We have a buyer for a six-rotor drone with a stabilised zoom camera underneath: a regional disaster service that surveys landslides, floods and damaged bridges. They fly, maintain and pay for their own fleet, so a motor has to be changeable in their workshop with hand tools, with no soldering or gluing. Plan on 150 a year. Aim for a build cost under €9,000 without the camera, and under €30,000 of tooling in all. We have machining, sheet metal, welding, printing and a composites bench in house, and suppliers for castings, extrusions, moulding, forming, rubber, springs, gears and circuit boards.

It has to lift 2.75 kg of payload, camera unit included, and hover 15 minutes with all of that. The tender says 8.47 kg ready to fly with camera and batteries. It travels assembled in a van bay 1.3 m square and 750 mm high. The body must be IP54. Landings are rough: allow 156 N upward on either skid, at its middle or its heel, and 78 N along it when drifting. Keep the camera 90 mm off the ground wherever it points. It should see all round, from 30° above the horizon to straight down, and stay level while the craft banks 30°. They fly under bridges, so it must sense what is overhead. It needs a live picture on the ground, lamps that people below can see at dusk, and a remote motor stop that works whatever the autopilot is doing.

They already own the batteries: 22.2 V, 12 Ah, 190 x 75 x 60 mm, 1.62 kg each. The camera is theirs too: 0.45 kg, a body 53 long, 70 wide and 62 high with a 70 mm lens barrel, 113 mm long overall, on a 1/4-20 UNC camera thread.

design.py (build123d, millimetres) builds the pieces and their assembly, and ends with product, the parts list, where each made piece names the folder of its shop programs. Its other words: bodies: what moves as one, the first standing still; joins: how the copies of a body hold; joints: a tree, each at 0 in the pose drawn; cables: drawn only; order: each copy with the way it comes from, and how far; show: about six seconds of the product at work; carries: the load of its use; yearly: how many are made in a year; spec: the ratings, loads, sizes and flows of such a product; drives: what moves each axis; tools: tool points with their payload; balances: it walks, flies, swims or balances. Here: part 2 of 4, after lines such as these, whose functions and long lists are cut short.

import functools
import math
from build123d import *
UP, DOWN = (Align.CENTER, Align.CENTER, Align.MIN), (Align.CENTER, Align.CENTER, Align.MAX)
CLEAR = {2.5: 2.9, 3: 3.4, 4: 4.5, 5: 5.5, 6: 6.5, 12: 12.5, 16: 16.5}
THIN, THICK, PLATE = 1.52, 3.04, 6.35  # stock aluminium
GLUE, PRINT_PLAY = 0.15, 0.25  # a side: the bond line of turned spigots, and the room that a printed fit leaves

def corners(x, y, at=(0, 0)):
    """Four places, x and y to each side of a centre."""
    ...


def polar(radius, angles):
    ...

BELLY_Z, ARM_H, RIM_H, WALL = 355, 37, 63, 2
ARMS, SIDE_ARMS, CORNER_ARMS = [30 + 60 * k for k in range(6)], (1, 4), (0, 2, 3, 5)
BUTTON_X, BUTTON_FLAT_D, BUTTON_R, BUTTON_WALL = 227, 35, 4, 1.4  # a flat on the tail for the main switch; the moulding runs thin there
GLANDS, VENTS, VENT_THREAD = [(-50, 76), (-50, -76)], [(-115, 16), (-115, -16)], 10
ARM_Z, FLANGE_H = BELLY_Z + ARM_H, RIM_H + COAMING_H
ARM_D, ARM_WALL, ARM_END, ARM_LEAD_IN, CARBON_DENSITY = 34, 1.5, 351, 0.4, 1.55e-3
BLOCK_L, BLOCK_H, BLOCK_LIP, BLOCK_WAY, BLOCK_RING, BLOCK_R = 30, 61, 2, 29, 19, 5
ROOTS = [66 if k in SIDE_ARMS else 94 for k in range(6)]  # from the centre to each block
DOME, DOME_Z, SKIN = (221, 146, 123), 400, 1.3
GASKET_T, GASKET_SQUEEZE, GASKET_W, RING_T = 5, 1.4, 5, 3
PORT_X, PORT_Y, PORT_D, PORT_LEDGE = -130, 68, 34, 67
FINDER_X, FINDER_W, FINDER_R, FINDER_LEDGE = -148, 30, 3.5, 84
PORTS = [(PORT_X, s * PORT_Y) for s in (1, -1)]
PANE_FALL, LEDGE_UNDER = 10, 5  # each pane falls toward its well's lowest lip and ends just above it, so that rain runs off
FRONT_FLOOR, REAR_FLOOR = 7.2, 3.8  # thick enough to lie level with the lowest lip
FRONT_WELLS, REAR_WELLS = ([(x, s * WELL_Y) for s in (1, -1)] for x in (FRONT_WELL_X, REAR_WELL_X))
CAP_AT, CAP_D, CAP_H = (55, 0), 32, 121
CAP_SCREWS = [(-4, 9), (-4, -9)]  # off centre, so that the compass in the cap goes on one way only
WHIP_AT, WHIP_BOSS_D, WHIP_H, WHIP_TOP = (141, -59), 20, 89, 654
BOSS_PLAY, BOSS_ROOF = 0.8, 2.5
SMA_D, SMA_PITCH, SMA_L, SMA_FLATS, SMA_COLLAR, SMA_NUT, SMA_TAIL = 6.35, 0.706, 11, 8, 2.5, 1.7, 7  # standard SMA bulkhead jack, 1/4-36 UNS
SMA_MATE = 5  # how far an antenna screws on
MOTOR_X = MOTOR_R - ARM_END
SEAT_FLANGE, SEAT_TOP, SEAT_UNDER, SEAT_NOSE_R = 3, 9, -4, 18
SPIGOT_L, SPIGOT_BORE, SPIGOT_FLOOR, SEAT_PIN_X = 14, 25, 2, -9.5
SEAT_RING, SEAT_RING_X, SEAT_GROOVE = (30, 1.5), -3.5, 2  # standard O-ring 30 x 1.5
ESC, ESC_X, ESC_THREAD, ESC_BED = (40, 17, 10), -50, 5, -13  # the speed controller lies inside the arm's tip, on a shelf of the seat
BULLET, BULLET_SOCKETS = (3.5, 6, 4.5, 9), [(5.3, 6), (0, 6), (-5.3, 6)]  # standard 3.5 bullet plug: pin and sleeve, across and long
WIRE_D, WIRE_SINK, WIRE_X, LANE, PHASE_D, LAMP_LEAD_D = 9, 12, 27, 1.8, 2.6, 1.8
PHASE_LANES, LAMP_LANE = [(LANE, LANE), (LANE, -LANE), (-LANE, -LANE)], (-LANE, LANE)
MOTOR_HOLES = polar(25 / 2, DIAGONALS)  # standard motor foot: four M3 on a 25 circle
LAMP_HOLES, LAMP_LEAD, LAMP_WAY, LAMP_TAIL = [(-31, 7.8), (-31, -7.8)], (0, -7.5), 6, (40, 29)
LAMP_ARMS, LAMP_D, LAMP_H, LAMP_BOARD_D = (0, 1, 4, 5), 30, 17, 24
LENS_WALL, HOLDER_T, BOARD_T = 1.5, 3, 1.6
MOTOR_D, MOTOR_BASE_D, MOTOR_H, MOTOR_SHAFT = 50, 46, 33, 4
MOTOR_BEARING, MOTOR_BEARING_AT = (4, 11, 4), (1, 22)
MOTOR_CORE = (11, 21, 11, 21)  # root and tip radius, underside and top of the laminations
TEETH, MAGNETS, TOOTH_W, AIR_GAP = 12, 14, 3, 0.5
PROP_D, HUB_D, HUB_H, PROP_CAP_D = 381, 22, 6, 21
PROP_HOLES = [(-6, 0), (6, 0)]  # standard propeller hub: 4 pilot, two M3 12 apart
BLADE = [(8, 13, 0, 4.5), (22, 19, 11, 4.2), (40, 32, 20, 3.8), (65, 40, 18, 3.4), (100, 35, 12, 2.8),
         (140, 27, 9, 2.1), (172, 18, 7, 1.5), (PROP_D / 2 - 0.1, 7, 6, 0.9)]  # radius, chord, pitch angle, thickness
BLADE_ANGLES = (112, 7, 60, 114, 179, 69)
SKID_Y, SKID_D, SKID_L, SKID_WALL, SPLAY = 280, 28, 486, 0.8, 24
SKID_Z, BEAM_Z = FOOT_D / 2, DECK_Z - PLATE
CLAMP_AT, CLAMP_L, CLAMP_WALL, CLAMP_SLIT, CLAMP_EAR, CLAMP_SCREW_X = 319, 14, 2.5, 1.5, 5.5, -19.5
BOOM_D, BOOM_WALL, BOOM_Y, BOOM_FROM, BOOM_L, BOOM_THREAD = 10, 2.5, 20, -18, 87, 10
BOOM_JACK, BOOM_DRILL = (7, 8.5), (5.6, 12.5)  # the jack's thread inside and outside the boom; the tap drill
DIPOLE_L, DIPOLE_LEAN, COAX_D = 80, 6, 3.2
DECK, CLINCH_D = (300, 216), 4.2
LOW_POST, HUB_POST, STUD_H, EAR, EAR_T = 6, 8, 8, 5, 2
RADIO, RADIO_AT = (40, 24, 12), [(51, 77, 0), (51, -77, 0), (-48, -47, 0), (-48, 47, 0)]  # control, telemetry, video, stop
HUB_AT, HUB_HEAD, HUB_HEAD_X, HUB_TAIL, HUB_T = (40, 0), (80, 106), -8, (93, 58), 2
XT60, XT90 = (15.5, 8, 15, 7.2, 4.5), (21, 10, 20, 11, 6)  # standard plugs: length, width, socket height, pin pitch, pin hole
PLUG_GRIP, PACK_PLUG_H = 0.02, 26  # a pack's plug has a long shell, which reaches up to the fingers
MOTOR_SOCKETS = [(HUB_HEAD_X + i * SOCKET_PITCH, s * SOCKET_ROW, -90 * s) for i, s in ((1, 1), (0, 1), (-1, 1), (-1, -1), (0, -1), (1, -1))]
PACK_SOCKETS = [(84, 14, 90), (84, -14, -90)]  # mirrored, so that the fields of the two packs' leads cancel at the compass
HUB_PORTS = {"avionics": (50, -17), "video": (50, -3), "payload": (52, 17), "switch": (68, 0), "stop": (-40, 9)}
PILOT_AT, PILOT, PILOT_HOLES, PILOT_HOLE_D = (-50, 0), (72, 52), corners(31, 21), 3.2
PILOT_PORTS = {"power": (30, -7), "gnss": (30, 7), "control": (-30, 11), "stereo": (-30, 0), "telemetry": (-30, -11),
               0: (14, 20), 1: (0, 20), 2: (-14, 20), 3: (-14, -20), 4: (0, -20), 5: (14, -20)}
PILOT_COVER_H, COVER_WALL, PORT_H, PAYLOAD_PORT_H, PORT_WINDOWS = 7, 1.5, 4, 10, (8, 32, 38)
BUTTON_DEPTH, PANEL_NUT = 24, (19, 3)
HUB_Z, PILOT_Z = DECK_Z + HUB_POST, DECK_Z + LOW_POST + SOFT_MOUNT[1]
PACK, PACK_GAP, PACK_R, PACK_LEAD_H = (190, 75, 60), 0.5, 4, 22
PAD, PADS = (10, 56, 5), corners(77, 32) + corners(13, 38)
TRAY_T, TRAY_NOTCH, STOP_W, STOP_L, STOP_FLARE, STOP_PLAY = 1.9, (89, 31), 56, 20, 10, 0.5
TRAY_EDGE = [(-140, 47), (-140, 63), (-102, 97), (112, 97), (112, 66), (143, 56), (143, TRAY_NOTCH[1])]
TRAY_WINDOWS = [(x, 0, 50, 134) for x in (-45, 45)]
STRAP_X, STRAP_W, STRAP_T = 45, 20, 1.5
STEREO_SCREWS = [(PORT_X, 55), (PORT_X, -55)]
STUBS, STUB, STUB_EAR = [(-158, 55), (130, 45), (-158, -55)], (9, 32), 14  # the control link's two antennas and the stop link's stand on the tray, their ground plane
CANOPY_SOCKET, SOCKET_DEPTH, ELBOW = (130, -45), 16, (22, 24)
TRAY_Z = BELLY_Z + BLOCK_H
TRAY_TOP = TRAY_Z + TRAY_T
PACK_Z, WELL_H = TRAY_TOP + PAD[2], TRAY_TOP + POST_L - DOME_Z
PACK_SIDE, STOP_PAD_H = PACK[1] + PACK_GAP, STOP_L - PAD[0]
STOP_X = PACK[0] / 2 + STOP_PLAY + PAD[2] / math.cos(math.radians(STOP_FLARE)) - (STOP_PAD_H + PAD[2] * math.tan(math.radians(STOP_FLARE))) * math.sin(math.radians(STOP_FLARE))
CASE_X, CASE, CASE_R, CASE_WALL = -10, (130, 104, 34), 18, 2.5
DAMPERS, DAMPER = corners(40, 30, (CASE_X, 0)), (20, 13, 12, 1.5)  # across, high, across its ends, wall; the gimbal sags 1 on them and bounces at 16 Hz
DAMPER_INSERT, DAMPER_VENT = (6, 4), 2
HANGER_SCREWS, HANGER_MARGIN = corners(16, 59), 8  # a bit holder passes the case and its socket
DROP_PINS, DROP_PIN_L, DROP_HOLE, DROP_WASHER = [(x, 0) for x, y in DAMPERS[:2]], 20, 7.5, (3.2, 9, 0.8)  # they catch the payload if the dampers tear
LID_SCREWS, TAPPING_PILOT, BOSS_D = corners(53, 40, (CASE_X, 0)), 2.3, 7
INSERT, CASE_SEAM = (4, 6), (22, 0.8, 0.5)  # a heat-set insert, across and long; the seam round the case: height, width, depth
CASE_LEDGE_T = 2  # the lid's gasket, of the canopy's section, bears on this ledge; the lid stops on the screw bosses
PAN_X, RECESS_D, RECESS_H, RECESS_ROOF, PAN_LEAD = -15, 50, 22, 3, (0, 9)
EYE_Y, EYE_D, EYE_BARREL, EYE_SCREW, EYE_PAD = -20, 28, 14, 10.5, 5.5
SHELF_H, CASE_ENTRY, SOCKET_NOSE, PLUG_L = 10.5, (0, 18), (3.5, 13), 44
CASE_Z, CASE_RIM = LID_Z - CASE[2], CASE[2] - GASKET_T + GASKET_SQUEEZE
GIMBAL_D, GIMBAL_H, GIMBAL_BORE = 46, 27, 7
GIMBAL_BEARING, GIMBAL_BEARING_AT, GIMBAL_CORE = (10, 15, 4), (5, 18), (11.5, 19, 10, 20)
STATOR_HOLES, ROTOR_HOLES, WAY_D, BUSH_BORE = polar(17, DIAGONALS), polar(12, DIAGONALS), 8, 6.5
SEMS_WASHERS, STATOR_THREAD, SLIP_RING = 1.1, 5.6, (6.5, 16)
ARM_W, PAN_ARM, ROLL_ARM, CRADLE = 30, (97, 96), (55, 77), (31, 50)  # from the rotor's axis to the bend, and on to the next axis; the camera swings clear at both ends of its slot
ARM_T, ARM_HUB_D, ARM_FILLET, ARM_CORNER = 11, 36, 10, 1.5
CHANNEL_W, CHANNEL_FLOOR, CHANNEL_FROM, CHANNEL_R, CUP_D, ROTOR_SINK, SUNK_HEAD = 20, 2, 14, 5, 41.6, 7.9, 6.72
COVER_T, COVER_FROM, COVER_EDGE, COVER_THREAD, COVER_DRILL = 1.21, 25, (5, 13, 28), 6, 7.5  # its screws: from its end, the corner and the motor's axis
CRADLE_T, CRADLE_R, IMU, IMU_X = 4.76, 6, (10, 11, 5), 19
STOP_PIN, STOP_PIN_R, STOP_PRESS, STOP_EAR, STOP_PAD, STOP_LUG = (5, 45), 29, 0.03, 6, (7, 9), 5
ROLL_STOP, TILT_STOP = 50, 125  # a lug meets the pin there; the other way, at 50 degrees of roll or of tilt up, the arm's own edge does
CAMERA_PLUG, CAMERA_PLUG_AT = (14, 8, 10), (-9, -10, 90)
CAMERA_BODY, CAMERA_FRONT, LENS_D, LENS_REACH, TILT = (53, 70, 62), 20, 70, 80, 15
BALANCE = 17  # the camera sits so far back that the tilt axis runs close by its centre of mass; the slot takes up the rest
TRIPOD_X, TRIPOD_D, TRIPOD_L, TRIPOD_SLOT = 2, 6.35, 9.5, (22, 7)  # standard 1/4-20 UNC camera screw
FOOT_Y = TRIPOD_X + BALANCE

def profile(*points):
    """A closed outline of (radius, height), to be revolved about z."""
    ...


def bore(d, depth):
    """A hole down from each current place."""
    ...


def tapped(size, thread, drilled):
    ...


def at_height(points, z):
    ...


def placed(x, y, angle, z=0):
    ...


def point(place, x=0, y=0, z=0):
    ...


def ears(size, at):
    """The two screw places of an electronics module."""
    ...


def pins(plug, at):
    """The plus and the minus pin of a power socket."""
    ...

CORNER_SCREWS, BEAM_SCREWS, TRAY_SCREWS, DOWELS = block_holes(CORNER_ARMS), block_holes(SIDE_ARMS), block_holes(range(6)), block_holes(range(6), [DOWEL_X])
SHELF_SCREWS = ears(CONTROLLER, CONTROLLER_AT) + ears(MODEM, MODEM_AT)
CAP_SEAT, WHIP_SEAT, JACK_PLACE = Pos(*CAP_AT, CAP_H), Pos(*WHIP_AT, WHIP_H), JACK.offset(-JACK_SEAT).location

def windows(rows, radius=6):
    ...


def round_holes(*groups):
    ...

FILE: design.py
def tray_floor():
    """The battery tray's flat part, without its two end stops."""
    x, y = TRAY_NOTCH
    half = [(-x, y), *TRAY_EDGE, (x, y)]
    with BuildSketch() as plan:
        Polygon(*reversed(half), *[(u, -v) for u, v in half], align=None)
        fillet([v for v in plan.vertices() if abs(v.X) != x], 5)
        for u, v in STUBS[::2]:
            SlotCenterPoint(((u + PORT_X) / 2, v), (u, v), STUB_EAR)
        windows(TRAY_WINDOWS)
        windows([(u, v, STRAP_W + 2, 4) for u, v in corners(STRAP_X, PACK_SIDE + 1.5)], 1)
        round_holes((FRONT_WELLS + REAR_WELLS, CLEAR[4]), (TRAY_SCREWS + STEREO_SCREWS, CLEAR[3]), (STUBS, CLEAR[6]), ([CANOPY_SOCKET], CLEAR[16]))
    return plan.sketch


def bent_strip(start, corner, length, t, radius, angle=90):
    """The section of a strip whose inside runs along z = 0 from start to corner, and then turns down by angle; it lies above and beyond that line."""
    turn = math.radians(angle)
    along, out = Vector(math.cos(turn), -math.sin(turn)), Vector(math.sin(turn), math.cos(turn))
    inside = Vector(corner, 0)
    outside = inside + Vector(t * math.tan(turn / 2), t)
    with BuildSketch() as section:
        Polygon((start, 0), inside, inside + along * length, inside + along * length + out * t, outside, (start, t), align=None)
        fillet(section.vertices().sort_by_distance(outside)[0], radius + t)
        fillet(section.vertices().sort_by_distance(inside)[0], radius)
    return Plane.XZ * section.sketch


def make_battery_tray():
    """Its two end stops lean outward and lead the packs in."""
    stop = Pos(0, 0, TRAY_T) * Rot(180, 0, 0) * bent_strip(TRAY_NOTCH[0], STOP_X, STOP_L, TRAY_T, TRAY_T, 90 - STOP_FLARE)
    with BuildPart() as part:
        extrude(tray_floor(), TRAY_T, dir=(0, 0, 1))
        for angle in (0, 180):
            extrude(Rot(0, 0, angle) * stop, STOP_W / 2, both=True)
    return part.part


def make_pack_pad():
    """Keeps the soft packs off the tray, its screw heads and its stops."""
    with BuildPart() as part:
        with BuildSketch():
            RectangleRounded(*PAD[:2], 2)
        extrude(amount=PAD[2])
    return part.part


# ---------------------------------------------------------------- gimbal

def make_damper_plate():
    """Screwed under the leg beam; the gimbal hangs from it on four dampers."""
    rim = [DAMPERS[0], *HANGER_SCREWS[:2], *DAMPERS[1:3], *HANGER_SCREWS[2:], DAMPERS[3]]
    with BuildPart() as part:
        with BuildSketch():
            Polygon(*rim, align=None)
            offset(amount=HANGER_MARGIN)
            windows([(CASE_X, 0, 64, 56)], 10)
            windows([(-3, s * 43, 34, 14) for s in (1, -1)])
            round_holes((DAMPERS, CLEAR[3]), (HANGER_SCREWS, CLEAR[4]), (DROP_PINS, DROP_HOLE))
        extrude(amount=THICK)
    return part.part


def make_case_lid():
    """The lower damper plate, which also shuts the option case."""
    with BuildPart() as part:
        with BuildSketch():
            with Locations((CASE_X, 0)):
                RectangleRounded(*CASE[:2], CASE_R)
            round_holes((DAMPERS + LID_SCREWS, CLEAR[3]), (DROP_PINS, CLINCH_D))
        extrude(amount=THIN)
    return part.part


def case_rim():
    with BuildSketch() as ring:
        with Locations((CASE_X, 0)):
            RectangleRounded(*CASE[:2], CASE_R)
            RectangleRounded(CASE[0] - 2 * GASKET_W, CASE[1] - 2 * GASKET_W, CASE_R - GASKET_W, mode=Mode.SUBTRACT)
    return ring.sketch


def make_case_gasket():
    with BuildPart() as part:
        extrude(case_rim(), GASKET_T, dir=(0, 0, 1))
    return part.part


EYE = Pos(CASE_X - CASE[0] / 2, EYE_Y, CASE[2] / 2) * Rot(0, -90, 0)
EYE_SCREWS = [(0, EYE_SCREW), (0, -EYE_SCREW)]
ENTRY = Pos(CASE_ENTRY[0], CASE[1] / 2, CASE_ENTRY[1]) * Rot(-90, 0, 0)


def make_option_case():
    """Holds the gimbal's controller, the modem and the pilot's camera; the pan motor sits in its recess."""
    with BuildPart() as part:
        with BuildSketch(), Locations((CASE_X, 0)):
            RectangleRounded(*CASE[:2], CASE_R)
        extrude(amount=CASE_RIM)
        fillet(part.edges().group_by(Axis.Z)[0], CASE_WALL)
        with BuildSketch(Plane.XY.offset(CASE_WALL)), Locations((CASE_X, 0)):
            RectangleRounded(CASE[0] - 2 * CASE_WALL, CASE[1] - 2 * CASE_WALL, CASE_R - CASE_WALL)
        extrude(amount=CASE[2], mode=Mode.SUBTRACT)
        with BuildSketch(Plane.XY.offset(CASE_RIM)):
            add(case_rim())
            with Locations(LID_SCREWS):
                Circle(BOSS_D)
        extrude(amount=-CASE_LEDGE_T)
        for places, top, d, hole in ((LID_SCREWS, CASE[2], 2 * INSERT[0], INSERT[0]), (SHELF_SCREWS, SHELF_H, BOSS_D, TAPPING_PILOT)):
            with Locations(at_height(places, top)):
                Cylinder(d / 2, top - CASE_WALL, align=DOWN)
                bore(hole, 9)
        with BuildSketch(Plane.XY.offset(CASE_SEAM[0])):
            with Locations((CASE_X, 0)):
                RectangleRounded(CASE[0] + 2, CASE[1] + 2, CASE_R + 1)
                RectangleRounded(CASE[0] - 2 * CASE_SEAM[2], CASE[1] - 2 * CASE_SEAM[2], CASE_R - CASE_SEAM[2], mode=Mode.SUBTRACT)
            with Locations([tuple(fitting.position)[:2] for fitting in (EYE, ENTRY)]):
                Circle(EYE_D / 2, mode=Mode.SUBTRACT)
        extrude(amount=CASE_SEAM[1], mode=Mode.SUBTRACT)
        with Locations((PAN_X, 0, 0)):
            Cylinder(RECESS_D / 2 + CASE_WALL, RECESS_H + RECESS_ROOF, align=UP)
            Cylinder(RECESS_D / 2, RECESS_H, align=UP, mode=Mode.SUBTRACT)
            Hole(WAY_D / 2)
            with Locations(PAN_LEAD):
                Hole(2.5)
            with Locations(STATOR_HOLES):
                Hole(CLEAR[3] / 2)
        with Locations(EYE):
            Box(EYE_BARREL + 6, EYE_D, EYE_PAD, align=DOWN)
            bore(EYE_BARREL + 3 * PRINT_PLAY, EYE_PAD)
            with Locations(EYE_SCREWS):
                bore(1.7, EYE_PAD)
        with Locations(ENTRY):
            bore(CLEAR[12], CASE_WALL)
    return part.part


def far_end(arm):
    """Where the next motor's base lies on an arm: z toward its rotor, x toward the bend."""
    return Plane((arm[0], 0, -arm[1]), x_dir=(0, 0, 1), z_dir=(-1, 0, 0)).location


def lobe(radius, tip, angle):
    """A circle drawn out to a round tip on the stop pin's circle."""
    flank = math.degrees(math.acos((radius - tip) / STOP_PIN_R))
    (a, b), (c, d) = polar(radius, (flank, -flank)), [(STOP_PIN_R + x, y) for x, y in polar(tip, (flank, -flank))]
    with BuildSketch() as plan:
        with BuildLine():
            ThreePointArc(a, (-radius, 0), b)
            Line(b, d)
            ThreePointArc(d, (STOP_PIN_R + tip, 0), c)
            Line(c, a)
        make_face()
    return Rot(0, 0, angle) * plan.sketch


# How far a lug's middle is from the stop pin when its flank meets the pad
LUG_LEAD = math.degrees(math.acos((ARM_HUB_D / 2 - STOP_LUG) / STOP_PIN_R) - math.acos((ARM_HUB_D + STOP_PAD[0]) / 2 / STOP_PIN_R))
ROLL_LUG, TILT_LUG = 90 + ROLL_STOP + LUG_LEAD, 270 - TILT_STOP - LUG_LEAD


def leg_plan(end, length):
    """One leg of a gimbal arm, from a round end along x."""
    with BuildSketch() as plan:
        add(end)
        Rectangle(length, ARM_W, align=(Align.MIN, Align.CENTER))
        fillet([v for v in plan.vertices() if 1 < v.X < length - 1 and abs(abs(v.Y) - ARM_W / 2) < 0.01], ARM_FILLET)
    return plan.sketch


def hub_end(lug):
    with BuildSketch() as plan:
        add(lobe(ARM_HUB_D / 2, STOP_LUG, lug)) if lug else Circle(ARM_HUB_D / 2)
    return plan.sketch


def rotor_leg(arm, lug):
    return leg_plan(hub_end(lug), arm[0] + ARM_T)


def stator_leg(arm):
    return leg_plan(lobe(GIMBAL_D / 2, STOP_EAR, 180), arm[1])


def rotor_channel(arm):
    """From the hollow shaft, between the rotor's screws, and out at the corner."""
    with BuildSketch() as plan:
        SlotCenterPoint((CHANNEL_FROM, 0), (0, 0), 2 * CHANNEL_R)
        with Locations((CHANNEL_FROM, 0)):
            RectangleRounded(arm[0] + ARM_T + 2 * CHANNEL_R - CHANNEL_FROM, CHANNEL_W, CHANNEL_R, align=(Align.MIN, Align.CENTER))
    return plan.sketch


def stator_channel(arm):
    """From the corner to a cup for the next motor's screws."""
    with BuildSketch() as plan:
        Circle(CUP_D / 2)
        RectangleRounded(arm[1] + 2 * CHANNEL_R, CHANNEL_W, CHANNEL_R, align=(Align.MIN, Align.CENTER))
    return plan.sketch


def cover_holes(arm):
    """In the channel's two walls: on the rotor's leg, and on the stator's."""
    end, corner, motor = COVER_EDGE
    rows = ((COVER_FROM + end, arm[0] + ARM_T - corner), (motor, arm[1] - corner))
    return [[(x, s * (ARM_W + CHANNEL_W) / 4) for x in row for s in (1, -1)] for row in rows]


def cover_screws(arm):
    """Their places on the arm's two outer faces."""
    outside = far_end(arm) * Pos(0, 0, -ARM_T) * Rot(180, 0, 0)
    return [face * Pos(x, y, 0) for face, holes in zip((Pos(0, 0, 0), outside), cover_holes(arm)) for x, y in holes]


def motor_arm(arm, lug=None):
    """A channel round the corner, which its cover closes into a box; the cable lies inside."""
    end = far_end(arm)
    with BuildPart() as part:
        extrude(rotor_leg(arm, lug), ARM_T, dir=(0, 0, -1))
        extrude(end * stator_leg(arm), ARM_T, dir=(1, 0, 0))
        chamfer(part.edges().filter_by(Axis.Y).sort_by_distance((arm[0] + ARM_T, 0, 0))[0], ARM_CORNER)
        extrude(rotor_channel(arm), ARM_T - CHANNEL_FLOOR, dir=(0, 0, -1), mode=Mode.SUBTRACT)
        extrude(end * Pos(0, 0, -CHANNEL_FLOOR) * stator_channel(arm), ARM_T, dir=(1, 0, 0), mode=Mode.SUBTRACT)
        with Locations([Pos(x, y, -ARM_T) * Rot(180, 0, 0) for x, y in ROTOR_HOLES]):
            CounterSinkHole(CLEAR[3] / 2, ROTOR_SINK / 2, ARM_T, 90)
        for places, d in ((STATOR_HOLES, CLEAR[3]), ([(0, 0)], WAY_D), ([(-STOP_PIN_R, 0)], STOP_PIN[0] - STOP_PRESS)):
            with Locations(end), Locations(places):
                bore(d, ARM_T)
        with Locations(cover_screws(arm)):
            tapped(2.5, COVER_THREAD, COVER_DRILL)
    return part.part


def make_pan_arm():
    return motor_arm(PAN_ARM)


def make_roll_arm():
    return motor_arm(ROLL_ARM, ROLL_LUG)


def arm_cover(arm):
    with BuildPart() as part:
        extrude(bent_strip(COVER_FROM, arm[0] + ARM_T, arm[1], COVER_T, COVER_T), ARM_W / 2, both=True)
        with Locations(far_end(arm) * Pos(0, 0, -ARM_T)):
            Cylinder(GIMBAL_D / 2, COVER_T, align=DOWN)
        with Locations(cover_screws(arm)):
            Cylinder(CLEAR[2.5] / 2, COVER_T, align=UP, mode=Mode.SUBTRACT)
    return part.part


def make_pan_cover():
    return arm_cover(PAN_ARM)


def make_roll_cover():
    return arm_cover(ROLL_ARM)


IMU_AT = (IMU_X, 0, 90)


def make_cradle():
    """The camera slides along its slot until it balances; the gap beside it takes the gyro and the bend of the camera's lead."""
    with BuildPart() as part:
        extrude(Pos(0, 0, -CRADLE_T) * bent_strip(0, CRADLE[0], CRADLE[1] - CRADLE_T, CRADLE_T, CRADLE_R), ARM_W / 2, both=True)
        extrude(hub_end(TILT_LUG), CRADLE_T, dir=(0, 0, -1))
        for places, d in (([(0, 0)], WAY_D), (ROTOR_HOLES, CLEAR[3]), (ears(IMU, IMU_AT), 3)):
            with Locations(places):
                bore(d, CRADLE_T)
        with BuildSketch(Plane(far_end(CRADLE))), Locations((0, FOOT_Y / 2)):
            SlotCenterToCenter(FOOT_Y, ARM_W, rotation=90)
        extrude(amount=-CRADLE_T)
        with BuildSketch(Plane(far_end(CRADLE))), Locations((0, FOOT_Y)):
            SlotOverall(*TRIPOD_SLOT, rotation=90)
        extrude(amount=-CRADLE_T, mode=Mode.SUBTRACT)
    return part.part


# ---------------------------------------------------------------- bought motors

def laminations(core):
    root, tip, low, high = core
    with BuildSketch(Plane.XY.offset(low)) as plan:
        Circle(tip)
        Circle(tip - 1.5, mode=Mode.SUBTRACT)
        with PolarLocations(tip, TEETH, start_angle=180 / TEETH):
            Rectangle(6, 2, mode=Mode.SUBTRACT)
        with PolarLocations((root + tip) / 2 - 1, TEETH):
            Rectangle(tip - root, TOOTH_W)
        Circle(root)
    return plan.sketch


def coils(core, overhang):
    """The twelve coils round the teeth, and the ring of links and leads under them."""
    root, tip, low, high = core
    spread = math.tan(math.pi / TEETH) - 0.02
    near, far = root + 0.2, tip - 2.1
    with BuildPart() as coil:
        with BuildSketch(Plane.XY.offset(low - overhang)):
            Polygon((near, -near * spread), (far, -far * spread), (far, far * spread), (near, near * spread), align=None)
        extrude(amount=high - low + 2 * overhang)
        chamfer(coil.edges().group_by(Axis.Z)[-1], 1)
        with Locations((0, 0, low)):
            Box(2 * tip, TOOTH_W, high - low, align=UP, mode=Mode.SUBTRACT)
    with BuildPart() as part:
        with PolarLocations(0, TEETH):
            add(coil.part)
        revolve(profile((root + 1, low - overhang), (tip + 1, low - overhang), (tip + 2, low - 1.2 * overhang), (tip + 2, low - 1.5 * overhang),
                        (root + 1, low - 1.5 * overhang)), Axis.Z)
    return part.part


def magnets(core, ring_bore):
    root, tip, low, high = core
    with Locations((0, 0, low)), PolarLocations(tip + AIR_GAP, MAGNETS):
        Box(ring_bore / 2 - tip - AIR_GAP, 7, high - low, align=(Align.MIN, Align.CENTER, Align.MIN))


def make_motor_stator():
    with BuildPart() as part:
        Cylinder(MOTOR_BASE_D / 2, 4, align=UP)
        with BuildSketch(), PolarLocations(MOTOR_X - WIRE_X - 0.5, 4):
            SlotOverall(13, 7, rotation=90)
        extrude(amount=4, mode=Mode.SUBTRACT)
        Cylinder(7.5, MOTOR_BEARING_AT[1] + MOTOR_BEARING[2], align=UP)
        extrude(laminations(MOTOR_CORE), MOTOR_CORE[3] - MOTOR_CORE[2])
        Hole(MOTOR_BEARING[1] / 2 - 1)
        with Locations(at_height([(0, 0)], MOTOR_BEARING_AT[0] + MOTOR_BEARING[2]), at_height([(0, 0)], MOTOR_BEARING_AT[1] + 5)):
            bore(MOTOR_BEARING[1], 5)
        with Locations(at_height(MOTOR_HOLES, 4)):
            bore(3, 4)
    return part.part


def make_motor_winding():
    return coils(MOTOR_CORE, 4)


def make_motor_rotor():
    """The bell with its magnets, and the shaft with its circlip."""
    r, shaft, low, high = MOTOR_D / 2, MOTOR_SHAFT / 2 - 0.02, MOTOR_BEARING_AT[0], MOTOR_BEARING_AT[1] + MOTOR_BEARING[2]
    with BuildPart() as part:
        revolve(profile((0, 0.2), (3, 0.2), (3, low - 0.1), (shaft, low - 0.1), (shaft, high + 0.1), (3, high + 0.1), (3, high + 1), (HUB_D / 2, high + 1),
                        (HUB_D / 2, MOTOR_H - 4), (r - 1.5, high - 1), (r - 1.5, MOTOR_CORE[2]), (r, MOTOR_CORE[2]), (r, high), (r - 1.5, high + 1.5),
                        (HUB_D / 2, MOTOR_H - 2), (HUB_D / 2, MOTOR_H), (shaft, MOTOR_H), (shaft, MOTOR_H + HUB_H - 1), (0, MOTOR_H + HUB_H - 1)), Axis.Z)
        with BuildSketch(Plane.XY.offset(high - 2)), PolarLocations(17.5, 6, start_angle=30):
            Trapezoid(15, 9, 66, rotation=90)
        extrude(amount=MOTOR_H, mode=Mode.SUBTRACT)
        magnets(MOTOR_CORE, MOTOR_D - 3)
        with Locations(at_height(PROP_HOLES, MOTOR_H)):
            bore(3, 6)
    return part.part


def make_gimbal_stator():
    with BuildPart() as part:
        Cylinder(GIMBAL_D / 2, 6.5, align=UP)
        Cylinder(9.5, GIMBAL_BEARING_AT[1] + GIMBAL_BEARING[2], align=UP)
        extrude(laminations(GIMBAL_CORE), GIMBAL_CORE[3] - GIMBAL_CORE[2])
        seat, (low, high), width = GIMBAL_BEARING[1] / 2, GIMBAL_BEARING_AT, GIMBAL_BEARING[2]
        revolve(profile((0, 0), (WAY_D / 2, 0), (WAY_D / 2, 1.5), (12.5, 1.5), (12.5, low), (seat, low), (seat, low + width), (seat - 1, low + width),
                        (seat - 1, high), (seat, high), (seat, high + width), (0, high + width)), Axis.Z, mode=Mode.SUBTRACT)
        with Locations(at_height(STATOR_HOLES, STATOR_THREAD)):
            bore(3, STATOR_THREAD)
    return part.part


def make_gimbal_winding():
    return coils(GIMBAL_CORE, 2)


def make_gimbal_encoder():
    """The board in the motor's base; its chip reads the ring magnet on the shaft."""
    with BuildPart() as part:
        revolve(profile((5.5, 1.5), (12, 1.5), (12, 2.7), (5.5, 2.7)), Axis.Z)
        with Locations((9.3, 0, 2.7)):
            Box(3, 3, 1, align=UP)
    return part.part


def make_gimbal_rotor():
    """The bell with its magnets, and the hollow shaft with the encoder's ring magnet."""
    r, shaft, low, high = GIMBAL_D / 2, GIMBAL_BEARING[0] / 2 - 0.02, GIMBAL_BEARING_AT[0], GIMBAL_BEARING_AT[1] + GIMBAL_BEARING[2]
    with BuildPart() as part:
        revolve(profile((GIMBAL_BORE / 2, 3.2), (6.2, 3.2), (6.2, low - 0.1), (shaft, low - 0.1), (shaft, high + 0.1), (6, high + 0.1), (6, high + 1), (r - 1.5, high + 1),
                        (r - 1.5, 7), (r, 7), (r, GIMBAL_H - 1), (r - 1, GIMBAL_H), (GIMBAL_BORE / 2, GIMBAL_H)), Axis.Z)
        magnets(GIMBAL_CORE, GIMBAL_D - 3)
        with Locations(at_height(ROTOR_HOLES, GIMBAL_H)):
            bore(3, 4)
    return part.part


def make_slip_ring():
    """A capsule in the pan motor's hollow shaft; its head sits in the motor's base."""
    d, length = SLIP_RING
    with BuildPart() as part:
        revolve(profile((0, 0), (WAY_D / 2 - 0.05, 0), (WAY_D / 2 - 0.05, 1.5), (d / 2, 1.5), (d / 2, length), (1.55, length), (1.55, 4), (0, 4)), Axis.Z)
    return part.part


def make_slip_ring_rotor():
    hub = SLIP_RING[1] + 1
    with BuildPart() as part:
        revolve(profile((0, 4.1), (1.5, 4.1), (1.5, hub), (GIMBAL_BORE / 2 - 0.05, hub), (GIMBAL_BORE / 2 - 0.05, hub + 4), (0, hub + 4)), Axis.Z)
    return part.part


def make_bearing(size):
    inner, outer, width = size[0] / 2, size[1] / 2, size[2]
    a, b = inner + (outer - inner) / 3, outer - (outer - inner) / 3
    with BuildPart() as part:
        revolve(profile((inner, 0), (a, 0), (a, 0.3), (b, 0.3), (b, 0), (outer, 0), (outer, width), (b, width), (b, width - 0.3), (a, width - 0.3),
                        (a, width), (inner, width)), Axis.Z)
    return part.part


def make_propeller_ccw():
    with BuildPart() as blade:
        for radius, chord, pitch, thickness in BLADE:
            with BuildSketch(Plane.YZ.offset(radius) * Pos(0, HUB_H / 2) * Rot(0, 0, pitch)):
                with BuildLine():
                    Spline([(chord * u, thickness * v) for u, v in ((0.45, 0), (0.38, 0.36), (0.12, 0.62), (-0.22, 0.42), (-0.55, -0.1))])
                    Spline([(chord * u, thickness * v) for u, v in ((-0.55, -0.1), (-0.2, -0.2), (0.15, -0.33), (0.38, -0.27), (0.45, 0))])
                make_face()
        loft()
    with BuildPart() as part:
        Cylinder(HUB_D / 2, HUB_H, align=UP)
        with PolarLocations(0, 2):
            add(blade.part)
        Hole(MOTOR_SHAFT / 2)
        with Locations(PROP_HOLES):
            Hole(PILOT_HOLE_D / 2)
    return part.part


def make_propeller_cw():
    with BuildPart() as part:
        add(mirror(make_propeller_ccw(), Plane.XZ, mode=Mode.PRIVATE))
    return part.part


# ---------------------------------------------------------------- bought units

def make_pack():
    with BuildPart() as part:
        Box(*PACK, align=UP)
        fillet(part.edges(), PACK_R)
    return part.part


def make_strap():
    """Round both packs and the tray; z = 0 is the tray's underside."""
    with BuildPart() as part:
        with BuildSketch(Plane.YZ) as loop:
            Rectangle(2 * PACK_SIDE, TRAY_T + PAD[2] + PACK[2], align=(Align.CENTER, Align.MIN))
            fillet(loop.vertices().group_by(Axis.Y)[-1], PACK_R)
            inside = loop.face()
            offset(amount=STRAP_T)
            add(inside, mode=Mode.SUBTRACT)
        extrude(amount=STRAP_W / 2, both=True)
    return part.part


def make_module(size, fins=0):
    """Electronics in a metal case with two screw ears."""
    length, width, height = size
    with BuildPart() as part:
        with BuildSketch():
            RectangleRounded(length, width, 2)
        extrude(amount=height)
        with BuildSketch():
            SlotCenterToCenter(length + 2 * EAR, 2 * EAR)
        extrude(amount=EAR_T)
        with GridLocations(length + 2 * EAR, 0, 2, 1):
            Hole(CLEAR[3] / 2)
        if fins:
            with Locations((0, 0, height)), GridLocations(0, width / fins, 1, fins):
                Box(length / 3, width / fins / 2, 2.5, align=DOWN, mode=Mode.SUBTRACT)
    return part.part


def make_speed_controller():
    """Potted on a heat spreader, which is tapped from below; three phase sockets face the motor."""
    with BuildPart() as part:
        Box(*ESC, align=UP)
        fillet(part.edges().group_by(Axis.Z)[-1], 1)
        with Locations(Plane.YZ.offset(ESC[0] / 2)), Locations(BULLET_SOCKETS):
            bore(BULLET[0], BULLET[1] + 1)
        Cylinder(3 / 2, ESC_THREAD, align=UP, mode=Mode.SUBTRACT)
    return part.part


def make_phase_plug():
    pin, reach, sleeve, length = BULLET
    with BuildPart() as part:
        revolve(profile((0, -reach), (pin / 2 - 0.5, -reach), (pin / 2 + PLUG_GRIP, 1 - reach), (pin / 2 + PLUG_GRIP, 0), (sleeve / 2, 0), (sleeve / 2, length), (0, length)), Axis.Z)
    return part.part


def keyed(plug, inset):
    """The outline of an XT plug: two corners at the minus end are cut off, so that it goes in one way."""
    with BuildSketch() as plan:
        Rectangle(plug[0] - 2 * inset, plug[1] - 2 * inset)
        chamfer(plan.vertices().group_by(Axis.X)[-1], plug[1] / 4)
    return plan.sketch


def make_socket(plug):
    with BuildPart() as part:
        extrude(keyed(plug, 0), plug[2])
        extrude(Pos(0, 0, plug[2] / 2) * keyed(plug, 1), plug[2], mode=Mode.SUBTRACT)
        with GridLocations(plug[3], 0, 2, 1):
            Cylinder(plug[4] / 2 - 0.1, HUB_T + 1, align=DOWN)
    return part.part


def make_plug(plug, height=None):
    with BuildPart() as part:
        extrude(keyed(plug, 0), height or plug[1])
        extrude(keyed(plug, 1 - PLUG_GRIP), -plug[2] / 2)
    return part.part


STEREO_W, STEREO_H = 26, 26


def make_stereo_camera():
    """Two cameras and a range finder, all looking up."""
    with BuildPart() as part:
        with BuildSketch():
            SlotCenterToCenter(2 * PORT_Y, STEREO_W, rotation=90)
        extrude(amount=STEREO_H)
        with BuildSketch(), Locations((FINDER_X - PORT_X, 0)):
            RectangleRounded(26, 26, 3)
        extrude(amount=DOME_Z + FINDER_LEDGE - LEDGE_UNDER - 1.5 - TRAY_TOP)
        lens_h = DOME_Z + PORT_LEDGE - LEDGE_UNDER - 1.5 - TRAY_TOP
        with Locations([(0, y, lens_h) for x, y in PORTS]):
            Cylinder(STEREO_W / 2, lens_h - STEREO_H, align=DOWN)
            Cone(5, 10.5, 3, align=DOWN, mode=Mode.SUBTRACT)
        with Locations([(0, y, 6) for x, y in STEREO_SCREWS]):
            bore(3, 6)
    return part.part


CAP_OUTLET, CAP_THREAD = 5, 5
SMA_TIP = SMA_L - BOSS_ROOF  # how far a jack stands out of a boss
SMA_BORE = [(0, SMA_MATE), (SMA_D / 2, SMA_MATE), (SMA_D / 2, 0)]  # an antenna's plug; z = 0 is its mouth


def make_gnss_cap():
    with BuildPart() as part:
        Cylinder(CAP_D / 2, 7, align=UP)
        fillet(part.edges().sort_by(Axis.Z)[-1], 3)
        Cylinder(3, CAP_OUTLET, align=DOWN)
        with Locations(at_height(CAP_SCREWS, CAP_THREAD)):
            bore(3, CAP_THREAD)
    return part.part


def make_antenna_jack():
    """Put in from behind the panel, which lies on z = 0, with its lead crimped on."""
    with BuildPart() as part:
        revolve(profile((0, -SMA_COLLAR - SMA_TAIL), (2, -SMA_COLLAR - SMA_TAIL), (2, 0), (SMA_D / 2, 0), (SMA_D / 2, SMA_L), (0, SMA_L)), Axis.Z)
        with BuildSketch():
            RegularPolygon(SMA_FLATS / 2, 6, major_radius=False)
        extrude(amount=-SMA_COLLAR)
    return part.part


def make_boom_jack():
    """Threaded all along; a nut locks it in the boom."""
    inside, outside = BOOM_JACK
    with BuildPart() as part:
        revolve(profile((0, -inside - SMA_TAIL), (2.2, -inside - SMA_TAIL), (2.2, -inside), (SMA_D / 2, -inside), (SMA_D / 2, outside), (0, outside)), Axis.Z)
    return part.part

def make_whip_antenna():
    top = WHIP_TOP - DOME_Z - WHIP_H - SMA_TIP + SMA_MATE
    with BuildPart() as part:
        revolve(profile(*SMA_BORE, (6.5, 0), (6.5, 6), (3.5, 9), (3.2, 27), (1.8, 33), (1.6, top - 7), (2.2, top - 6), (2.2, top - 1), (1.2, top), (0, top)), Axis.Z)
    return part.part


def make_stub_antenna():
    d, length = STUB
    with BuildPart() as part:
        revolve(profile(*SMA_BORE, (d / 2, 0), (d / 2, 9), (d / 2 - 1, length - 1), (d / 2 - 2, length), (0, length)), Axis.Z)
    return part.part


def make_jack_cap():
    """The knurled gold cap on the socket for an outside antenna."""
    with BuildPart() as part:
        revolve(profile(*SMA_BORE, (5.5, 0), (5.5, 1.5), (7.5, 1.5), (7.5, 13.5), (5.5, 16.5), (0, 16.5)), Axis.Z)
        with Locations((0, 0, 3.5)), PolarLocations(7.8, 12):
            Cylinder(0.8, 13, align=UP, mode=Mode.SUBTRACT)
    return part.part


def make_dipole_antenna():
    """Its knuckle is set at a right angle, toward +x."""
    with BuildPart() as part:
        revolve(profile(*SMA_BORE, (6, 0), (6, 7), (4.5, 8), (4.5, 14), (0, 14)), Axis.Z)
        with Locations((0, 0, 14)):
            Cylinder(6, 10, rotation=(90, 0, 0))
        with Locations(Plane.YZ), Locations((0, 14)):
            Cone(4.4, 3.5, DIPOLE_L, align=UP)
        fillet(part.edges().sort_by(Axis.X)[-1], 2)
    return part.part


def make_pilot_camera():
    with BuildPart() as part:
        revolve(profile((0, -20), (EYE_BARREL / 2, -20), (EYE_BARREL / 2, 0), (EYE_D / 2, 0), (EYE_D / 2, 2), (8, 2), (7.5, 7), (6, 7), (4.5, 5), (0, 6)), Axis.Z)
        with Locations(EYE_SCREWS):
            Hole(1.2)
    return part.part


def make_camera():
    """The zoom camera, looking along -x."""
    depth, width, height = CAMERA_BODY
    r = LENS_D / 2
    with BuildPart() as part:
        with Locations((-CAMERA_FRONT, 0, 0)):
            Box(depth, width, height, align=(Align.MIN, Align.CENTER, Align.CENTER))
        fillet(part.edges().filter_by(Axis.X), 6)
        chamfer(part.edges().group_by(Axis.X)[-1], 3)
        neck = height / 2 - 1
        barrel = profile((0, CAMERA_FRONT), (neck, CAMERA_FRONT), (neck, 40), (r - 1, 44), (r - 1, 52), (r - 2, 52), (r - 2, 55), (r - 1, 55), (r - 1, 62), (r, 65),
                         (r, LENS_REACH), (r - 3, LENS_REACH), (r - 3, LENS_REACH - 3), (r - 11, LENS_REACH - 6), (r - 11, LENS_REACH - 10), (0, LENS_REACH - 10))
        revolve(barrel.rotate(Axis.Y, -90), Axis.X)
        with Locations((TRIPOD_X, 0, 7 - height / 2)):
            bore(TRIPOD_D, 7)
        extrude(placed(*CAMERA_PLUG_AT, height / 2) * keyed(CAMERA_PLUG, 1), CAMERA_PLUG[2] / 2 + 0.5, dir=(0, 0, -1), mode=Mode.SUBTRACT)
    return part.part


def make_camera_glass():
    r = LENS_D / 2 - 11
    with BuildPart() as part:
        with BuildSketch(Plane.XZ):
            with BuildLine():
                Polyline((0, 8), (0, 0), (r, 0), (r, 3))
                TangentArc((0, 8), (r, 3), tangent=(1, 0))
            make_face()
        revolve(axis=Axis.Z)
    return part.part


def make_damper(size, stud=0):
    """A hollow, vented silicone ball with an M3 insert at both ends: tapped, or with a stud below."""
    d, height, end, wall = size
    with BuildPart() as part:
        for inset, mode in ((0, Mode.ADD), (wall, Mode.SUBTRACT)):
            low, high = ((end - inset) / 2, inset), ((end - inset) / 2, height - inset)
            with BuildSketch(Plane.XZ):
                with BuildLine():
                    ThreePointArc(low, (d / 2 - inset, height / 2), high)
                    Polyline(high, (0, height - inset), (0, inset), low)
                make_face()
            revolve(axis=Axis.Z, mode=mode)
        with Locations((0, 0, DAMPER_INSERT[1]), (0, 0, height)):
            Cylinder(DAMPER_INSERT[0] / 2, DAMPER_INSERT[1], align=DOWN)
        with Locations((0, 0, height)):
            bore(3, DAMPER_INSERT[1] if stud else height)
        with Locations(Plane.XZ), Locations((0, height / 2)):
            bore(DAMPER_VENT, d)
        if stud:
            Cylinder(3 / 2, stud, align=DOWN)
    return part.part


# ---------------------------------------------------------------- standard parts

def make_screw(standard, size, length):
    head, height, key = {("ISO7380", 2.5): (4.7, 1.4, 1.5), ("ISO7380", 3): (5.7, 1.65, 2), ("ISO7380", 4): (7.6, 2.2, 2.5), ("ISO4762", 3): (5.5, 3, 2.5),
                         ("ISO4762", 4): (7, 4, 3), ("ISO4762", 5): (8.5, 5, 4), ("ISO10642", 3): (SUNK_HEAD, 0, 2), ("ISO10642", 4): (8.96, 0, 2.5),
                         ("camera", TRIPOD_D): (14, 4, 4)}[standard, size]
    r, s = head / 2, size / 2
    outline = {"ISO7380": [(s, 0), (r, 0), (r, 0.15 * height), (0.9 * r, 0.42 * height), (0.42 * r, height)],
               "ISO10642": [(s, s - r), (r, 0)]}.get(standard, [(s, 0), (r, 0), (r, 0.9 * height), (r - 0.1 * height, height)])
    with BuildPart() as part:
        revolve(profile((0, -length), (s, -length), *outline, (0, height)), Axis.Z)
        with BuildSketch(Plane.XY.offset(height)):
            RegularPolygon(key / 2, 6, major_radius=False)
        extrude(amount=-0.4 * size, mode=Mode.SUBTRACT)
    return part.part


def make_sems_screw(length):
    """M3 with a captive spring washer and flat washer, drawn as one collar."""
    with BuildPart() as part:
        add(Pos(0, 0, SEMS_WASHERS) * make_screw("ISO7380", 3, length))
        Cylinder(7 / 2, SEMS_WASHERS, align=UP)
    return part.part


def make_tapping_screw(size, length):
    r, s, height = 0.95 * size, size / 2, 0.83 * size
    with BuildPart() as part:
        revolve(profile((0, -length), (0.2 * s, -length), (s, 0.8 * size - length), (s, 0), (r, 0), (r, 0.58 * height), (0.65 * r, height), (0, height)), Axis.Z)
        with Locations((0, 0, height)), PolarLocations(0, 2, angular_range=180):
            Box(size, 0.2 * size, 0.55 * height, align=DOWN, mode=Mode.SUBTRACT)
    return part.part


def make_nut(size, flats, height):
    with BuildPart() as part:
        with BuildSketch():
            RegularPolygon(flats / 2, 6, major_radius=False)
            Circle(size / 2, mode=Mode.SUBTRACT)
        extrude(amount=height)
    return part.part


def make_sleeve(inner, outer, low, high, flange=None):
    """Standoffs, inserts, washers and bushes: a tube, and a flange (across, high) on z = 0."""
    with BuildPart() as part:
        with Locations((0, 0, low)):
            Cylinder(outer / 2, high - low, align=UP)
        if flange:
            Cylinder(flange[0] / 2, flange[1], align=UP)
        Hole(inner / 2)
    return part.part


def make_lock_nut():
    with BuildPart() as part:
        add(make_nut(3, 5.5, 2.4))
        revolve(profile((1.5, 2.4), (2.6, 2.4), (2.2, 4), (1.5, 4)), Axis.Z)
    return part.part


def make_stud():
    with BuildPart() as part:
        Cylinder(3 / 2, STUD_H, align=UP)
    return part.part


def make_seat_ring():
    with BuildPart() as part:
        Torus(sum(SEAT_RING) / 2, SEAT_RING[1] / 2)
    return part.part


def make_pin(d, length):
    with BuildPart() as part:
        Cylinder(d / 2, length, align=UP)
        chamfer(part.edges().filter_by(GeomType.CIRCLE), d / 10)
    return part.part


def make_stop_pad():
    """A rubber cap, stretched over the pin's tip at z = 0."""
    d, length = STOP_PAD
    with BuildPart() as part:
        revolve(profile((0, 0), (STOP_PIN[0] / 2 - 0.1, 0), (STOP_PIN[0] / 2 - 0.1, 1 - length), (d / 2, 1 - length), (d / 2, 0.5), (d / 2 - 0.5, 1), (0, 1)), Axis.Z)
    return part.part


def make_grommet(lamp):
    """Seals a seat; it is slit to each hole, so that leads with their plugs are laid in from the side."""
    with BuildPart() as part:
        Cylinder(WIRE_D / 2 + 0.4, SEAT_FLANGE + SPIGOT_FLOOR, align=DOWN)
        Cylinder(6, 1.5, align=UP)
        for places, d in [(PHASE_LANES, PHASE_D)] + [([LAMP_LANE], LAMP_LEAD_D)] * lamp:
            with Locations([(z, y) for y, z in places]):
                Hole(d / 2)
    return part.part


def make_main_switch():
    """Standard 16 mm panel button, with a guard ring round its face."""
    with BuildPart() as part:
        revolve(profile((0, -BUTTON_DEPTH), (7, -BUTTON_DEPTH), (7, -14), (8, -14), (8, 0), (9.5, 0), (9.5, 2), (8, 3.5), (7, 3.5), (7, 2), (5.5, 2), (5.5, 2.8), (0, 2.8)), Axis.Z)
    return part.part


def make_canopy_socket():
    """Keyed by a rib in its mouth."""
    with BuildPart() as part:
        revolve(profile((0, -SOCKET_DEPTH), (8, -SOCKET_DEPTH), (8, 0), (9.5, 0), (9.5, 2), (6, 2), (6, -10), (0, -10)), Axis.Z)
        with Locations((-6, 0, 2)):
            Box(2, 2, 12, align=DOWN)
    return part.part


def make_canopy_plug():
    """An elbow toward +x; pulling its sleeve frees it."""
    height, reach = ELBOW
    with BuildPart() as part:
        revolve(profile((0, -9.5), (5.5, -9.5), (6 + PLUG_GRIP, -9), (6 + PLUG_GRIP, 2), (7.5, 2), (7.5, 13), (7, 13), (7, height + 7), (0, height + 7)), Axis.Z)
        with Locations((-6, 0, 2)):
            Box(2.4, 2.4, 12, align=DOWN, mode=Mode.SUBTRACT)
        with Locations(Plane.YZ), Locations((0, height)):
            Cylinder(6, reach, align=UP)
    return part.part


def make_payload_socket():
    """Standard M12 x 1 circular socket, on an M12 x 1.5 panel thread."""
    with BuildPart() as part:
        revolve(profile((0, -VENT_THREAD), (6, -VENT_THREAD), (6, SOCKET_NOSE[1]), (0, SOCKET_NOSE[1])), Axis.Z)
        add(make_nut(12, 15, SOCKET_NOSE[0]))
    return part.part


def make_payload_plug():
    mouth, floor = SOCKET_NOSE[0] + 1, SOCKET_NOSE[1]
    with BuildPart() as part:
        revolve(profile((6, mouth), (7.5, mouth), (7.5, floor + 3), (6.5, floor + 3), (7, floor + 5), (7, PLUG_L - 10), (4, PLUG_L), (0, PLUG_L), (0, floor), (6, floor)), Axis.Z)
    return part.part


def make_gland():
    with BuildPart() as part:
        revolve(profile((2.5, -8), (6, -8), (6, 5.5), (8.35, 5.5), (8.35, 16), (7.9, 17), (6, 22), (2.5, 22)), Axis.Z)
        add(make_nut(12, 15, 3.5))
    return part.part


def make_vent():
    """Open through four windows under its hood, so that the barometer feels the outside air at once; the mesh behind them is left out."""
    with BuildPart() as part:
        revolve(profile((4, -VENT_THREAD), (6, -VENT_THREAD), (6, 3.5), (7.5, 3.5), (7.5, 9), (6, 10), (0, 10), (0, 8), (4, 8)), Axis.Z)
        add(make_nut(12, 15, 3.5))
        with Locations((0, 0, 4)), PolarLocations(0, 2, angular_range=180):
            Box(16, 4, 4, align=UP, mode=Mode.SUBTRACT)
    return part.part


# ---------------------------------------------------------------- places

FLIP = Rot(180, 0, 0)
BLOCKS = [Rot(0, 0, a) * Pos(root, 0, BELLY_Z) for a, root in zip(ARMS, ROOTS)]
KEYS = [block * Pos(BLOCK_LIP, 0, ARM_H) for block in BLOCKS]
SEATS = [Rot(0, 0, a) * Pos(ARM_END, 0, ARM_Z) for a in ARMS]
ESCS = [seat * Pos(ESC_X, 0, ESC_BED) for seat in SEATS]
PHASE_PLUGS = [[esc * Plane.YZ.offset(ESC[0] / 2).location * Pos(y, z) for y, z in BULLET_SOCKETS] for esc in ESCS]
MOTORS = [seat * Pos(MOTOR_X, 0, SEAT_TOP) for seat in SEATS]
ROTORS = [motor * Rot(0, 0, blade - arm) for motor, blade, arm in zip(MOTORS, BLADE_ANGLES, ARMS)]
LAMPS = [SEATS[k] * Pos(MOTOR_X, 0, SEAT_UNDER) for k in LAMP_ARMS]
GROMMETS, PLAIN_ARMS = [seat * Pos(-SPIGOT_FLOOR, 0, 0) * Rot(0, -90, 0) for seat in SEATS], [k for k in range(6) if k not in LAMP_ARMS]
BUTTON = Pos(BUTTON_X, 0, ARM_Z) * Rot(0, 90, 0)
LEGS = [Rot(0, 0, a) * Pos(0, -SKID_Y, SKID_Z) * Rot(-SPLAY, 0, 0) for a in (0, 180)]
CLAMP = LEGS[0] * Pos(0, 0, CLAMP_AT)
BOOM = CLAMP * Pos(BOOM_FROM, BOOM_Y, 0) * Rot(0, 90, 0)
PAD_PLACES = [Pos(x, y, TRAY_TOP) for x, y in PADS] + [Rot(0, 0, a) * Pos(STOP_X, 0, TRAY_TOP) * Rot(0, STOP_FLARE - 90, 0) * Pos(STOP_L - PAD[0] / 2, 0, 0) for a in (0, 180)]
CANOPY, HUB, CASE_PLACE, DISCONNECT = Pos(0, 0, DOME_Z), Pos(*HUB_AT, HUB_Z), Pos(0, 0, CASE_Z), Pos(*CANOPY_SOCKET, TRAY_TOP)
WELL_FLOORS = [Pos(x, y, DOME_Z + WELL_H + floor) for wells, floor in ((FRONT_WELLS, FRONT_FLOOR), (REAR_WELLS, REAR_FLOOR)) for x, y in wells]
JACKS = [CANOPY * seat * Pos(0, 0, -BOSS_ROOF) for seat in (WHIP_SEAT, JACK_PLACE)] + [Pos(x, y, TRAY_Z) for x, y in STUBS]
JACK_NUTS = [jack * Pos(0, 0, panel) for jack, panel in zip(JACKS, [BOSS_ROOF] * 2 + [TRAY_T] * len(STUBS))] + [BOOM * Pos(0, 0, BOOM_L)]
ANTENNAS = [jack * Pos(0, 0, SMA_L - SMA_MATE) for jack in JACKS] + [BOOM * Pos(0, 0, BOOM_L + BOOM_JACK[1] - SMA_MATE)]
PAN_MOTOR = Pos(PAN_X, 0, CASE_Z + RECESS_H) * FLIP
PAN = PAN_MOTOR * Pos(0, 0, GIMBAL_H) * FLIP
ROLL_MOTOR = PAN * far_end(PAN_ARM)
ROLL = ROLL_MOTOR * Pos(0, 0, GIMBAL_H) * FLIP * Rot(0, 0, 90)
TILT_MOTOR = ROLL * far_end(ROLL_ARM)
TILT_AXIS = Pos(point(TILT_MOTOR, z=GIMBAL_H + CRADLE[1])) * Rot(0, -TILT, 0)  # off the roll axis, against the weight of tilt motor and roll arm
CAMERA = TILT_AXIS * Pos(BALANCE, 0, 0)
CAMERA_SOCKET = CAMERA * placed(*CAMERA_PLUG_AT, CAMERA_BODY[2] / 2)
CRADLE_PLACE = TILT_AXIS * Plane((0, -CRADLE[1], 0), x_dir=(0, 0, -1), z_dir=(0, -1, 0)).location
CRADLE_FACE = CRADLE_PLACE * Pos(0, 0, -CRADLE_T) * FLIP
GIMBAL_MOTORS = [PAN_MOTOR, ROLL_MOTOR, TILT_MOTOR]
GIMBAL_ROTORS = [arm * FLIP * Pos(0, 0, -GIMBAL_H) for arm in (PAN, ROLL, CRADLE_PLACE)]
LINKS = [(PAN, PAN_ARM), (ROLL, ROLL_ARM)]
STOP_PINS = [motor * Pos(-STOP_PIN_R, 0, -ARM_T) for motor in GIMBAL_MOTORS[1:]]


# ---------------------------------------------------------------- wiring

BEND = 3.2  # bend radius, in cable diameters
RED, LEAD, SIGNAL = "red rubber", "black rubber", "orange rubber"
POWER_Z, SIGNAL_Z, FLOOR_Z, BIGHT_Z = 398, 389, 364, 378  # the heights at which leads cross the body


def cable(d, finish, *runs):
    """Straight runs with round bends; each run is (body, corner, corner, ...)."""
    spots = [(body, Vector(p)) for body, *points in runs for p in points]
    ways = [(b - a).normalized() for (_, a), (_, b) in zip(spots, spots[1:])]
    through = [(*spots[0], ways[0])]
    for (body, p), before, after in zip(spots[1:], ways, ways[1:]):
        lead = BEND * d * math.tan(math.radians(before.get_angle(after)) / 2)
        through += [(body, p - before * lead, before), (body, p + after * lead, after)] if lead > 0.1 else [(body, p, before)]
    through.append((*spots[-1], ways[-1]))
    return {"d": d, "finish": finish, "through": [[body, [round(v, 2) for v in p], [round(v, 4) for v in way]] for body, p, way in through]}


def above(p, z):
    return Vector(tuple(p)[0], tuple(p)[1], z)


def jumper(d, finish, start, end, z, *via):
    """Up or down from one terminal, across at height z, and on to the other."""
    return cable(d, finish, ("frame", start, *[above(p, z) for p in (start, *via, end)], end))


def radio_port(k, x, y=0, z=RADIO[2]):
    return point(placed(*RADIO_AT[k], BELLY_Z), x, y, z)


def hub_port(name):
    return point(HUB, *HUB_PORTS[name], HUB_T + (PAYLOAD_PORT_H if name == "payload" else PORT_H))


def pilot_port(name):
    return point(Pos(*PILOT_AT, PILOT_Z), *PILOT_PORTS[name], BOARD_T + PORT_H)


def jack_tail(n, further=0):
    return point(JACKS[n], z=-SMA_COLLAR - SMA_TAIL - further)


def along_arm(k, y, z, pad):
    """Into a block at height z, and along its arm to a pad on the speed controller's inner end."""
    return [point(BLOCKS[k], -8, y, z - BELLY_Z), point(BLOCKS[k], 70, y, z - BELLY_Z), point(ESCS[k], -ESC[0] / 2 - 15, *pad), point(ESCS[k], -ESC[0] / 2, *pad)]


def power_leads():
    for at in PACK_SOCKETS:
        for pin, finish in zip(pins(XT90, at), (RED, LEAD)):
            end = point(HUB, *pin, HUB_T + XT90[2] + PACK_PLUG_H)
            start = Vector(PACK[0] / 2, end.Y, PACK_Z + PACK_LEAD_H)
            yield cable(5.5, finish, ("frame", start, above(end, start.Z), end))
    for k, at in enumerate(MOTOR_SOCKETS):
        starts = [point(HUB, *pin, HUB_T + XT60[2] + XT60[1]) for pin in pins(XT60, at)]
        mouth = BLOCKS[k].position
        left = math.copysign(1, (starts[1] - mouth).cross(starts[0] - mouth).Z)
        for start, side, finish in zip(starts, (-left, left), (RED, LEAD)):
            yield cable(3.5, finish, ("frame", start, above(start, POWER_Z), *along_arm(k, 2.5 * side, POWER_Z, (4 * side, 6))))
    port = hub_port("switch")
    yield cable(3, LEAD, ("frame", port, above(port, ARM_Z), point(BUTTON, z=-BUTTON_DEPTH)))


def arm_leads():
    leads_z = SEAT_TOP + MOTOR_CORE[2] - 6
    for k, seat in enumerate(SEATS):
        for plug, (y, z), x in zip(PHASE_PLUGS[k], PHASE_LANES, (WIRE_X - 0.6, WIRE_X + 2.2, WIRE_X - 0.6)):
            yield cable(PHASE_D, LEAD, ("frame", point(plug, z=BULLET[3]), point(plug, z=BULLET[3] + 3.2), point(seat, -7, y, z), point(seat, x, y, z), point(seat, x, y, leads_z)))
        if k in LAMP_ARMS:
            start, (x, y) = point(ESCS[k], 0, LAMP_LANE[0], ESC[2]), LAMP_LEAD
            yield cable(LAMP_LEAD_D, "grey rubber", ("frame", start, start + Vector(0, 0, 7), point(seat, -12, *LAMP_LANE), point(seat, 17, *LAMP_LANE),
                                                     point(seat, 31, y, 0.6), point(seat, MOTOR_X + x, y, 0.6), point(seat, MOTOR_X + x, y, SEAT_UNDER - HOLDER_T)))


def signal_leads():
    for k in range(6):
        start, side, z = pilot_port(k), 1 if k < 3 else -1, SIGNAL_Z - 4 * (k in SIDE_ARMS)
        past_hub = [(-16, 45 * side, z), (62, 45 * side, z)] if k in (0, 5) else []
        yield cable(1.6, SIGNAL, ("frame", start, above(start, z), *past_hub, *along_arm(k, 0, z, (0, 2.5))))
    yield jumper(3, LEAD, hub_port("avionics"), pilot_port("power"), 393)
    yield jumper(2, LEAD, pilot_port("control"), radio_port(0, -14), 411, (24, 52))
    yield jumper(2, LEAD, pilot_port("telemetry"), radio_port(1, -14), 411, (24, -52))
    yield jumper(2, LEAD, hub_port("video"), radio_port(2, 14), 407)
    yield jumper(2, LEAD, hub_port("stop"), radio_port(3, 14), 377, (-6, 34))
    yield jumper(2.4, LEAD, (PORT_X + 8, 0, TRAY_TOP), pilot_port("stereo"), 400)


def antenna_leads():
    end, inlet = RADIO[0] / 2, lambda x, y: point(DISCONNECT, x, y, -SOCKET_DEPTH)
    yield jumper(1.8, LEAD, radio_port(0, -4, 8), jack_tail(2), 373, (24, 104), (-70, 104))
    yield jumper(1.8, LEAD, radio_port(3, -14), jack_tail(4), 393, (-76, 24), (-100, 16))
    for d, radio, y, via, port in ((1.8, 0, 5, [(113, 82)], jack_tail(3)), (1.8, 0, 9, [(120, 86), (141, 50), (141, -25)], inlet(3, 2)), (2, 1, -8, [(114, -85)], inlet(0, -4))):
        yield cable(d, LEAD, ("frame", radio_port(radio, end, y, FLOOR_Z - BELLY_Z), *[above(p, FLOOR_Z) for p in (*via, port)], port))
    yield jumper(2.6, LEAD, pilot_port("gnss"), inlet(-3, 2), 387, (76, -9), (100, -10), (108, -30))
    yield cable(COAX_D, LEAD, ("frame", radio_port(2, -14), above(radio_port(2, -14), 380), (*GLANDS[1], 380), (*GLANDS[1], 316),
                               point(BOOM, z=-26), point(BOOM, z=BOOM_L - BOOM_JACK[0] - SMA_TAIL)))
    # The canopy's three leads hang in bights in the tail, which let it rise a hand's breadth before its one plug is pulled.
    cap = point(CANOPY * CAP_SEAT, z=-CAP_OUTLET)
    for d, lane, x, rise, onward in ((2.6, (3, 0), 164, (164, -14), [(164, -14, 464), (120, 0, 494), above(cap, 494), cap]),
                                     (2, (-1, 3), 173, (162, -58), [(162, -58, 454), above(jack_tail(0), 454), jack_tail(0)]),
                                     (1.8, (-2.5, -2), 162, (149, -57), [(149, -57, 429), (130, -83, 429), jack_tail(1, 7), jack_tail(1)])):
        start = point(DISCONNECT, ELBOW[1], lane[0], ELBOW[0] + lane[1])
        yield cable(d, LEAD, ("frame", start, (x, start.Y, start.Z), (x, start.Y, BIGHT_Z), (*rise, BIGHT_Z), *onward))
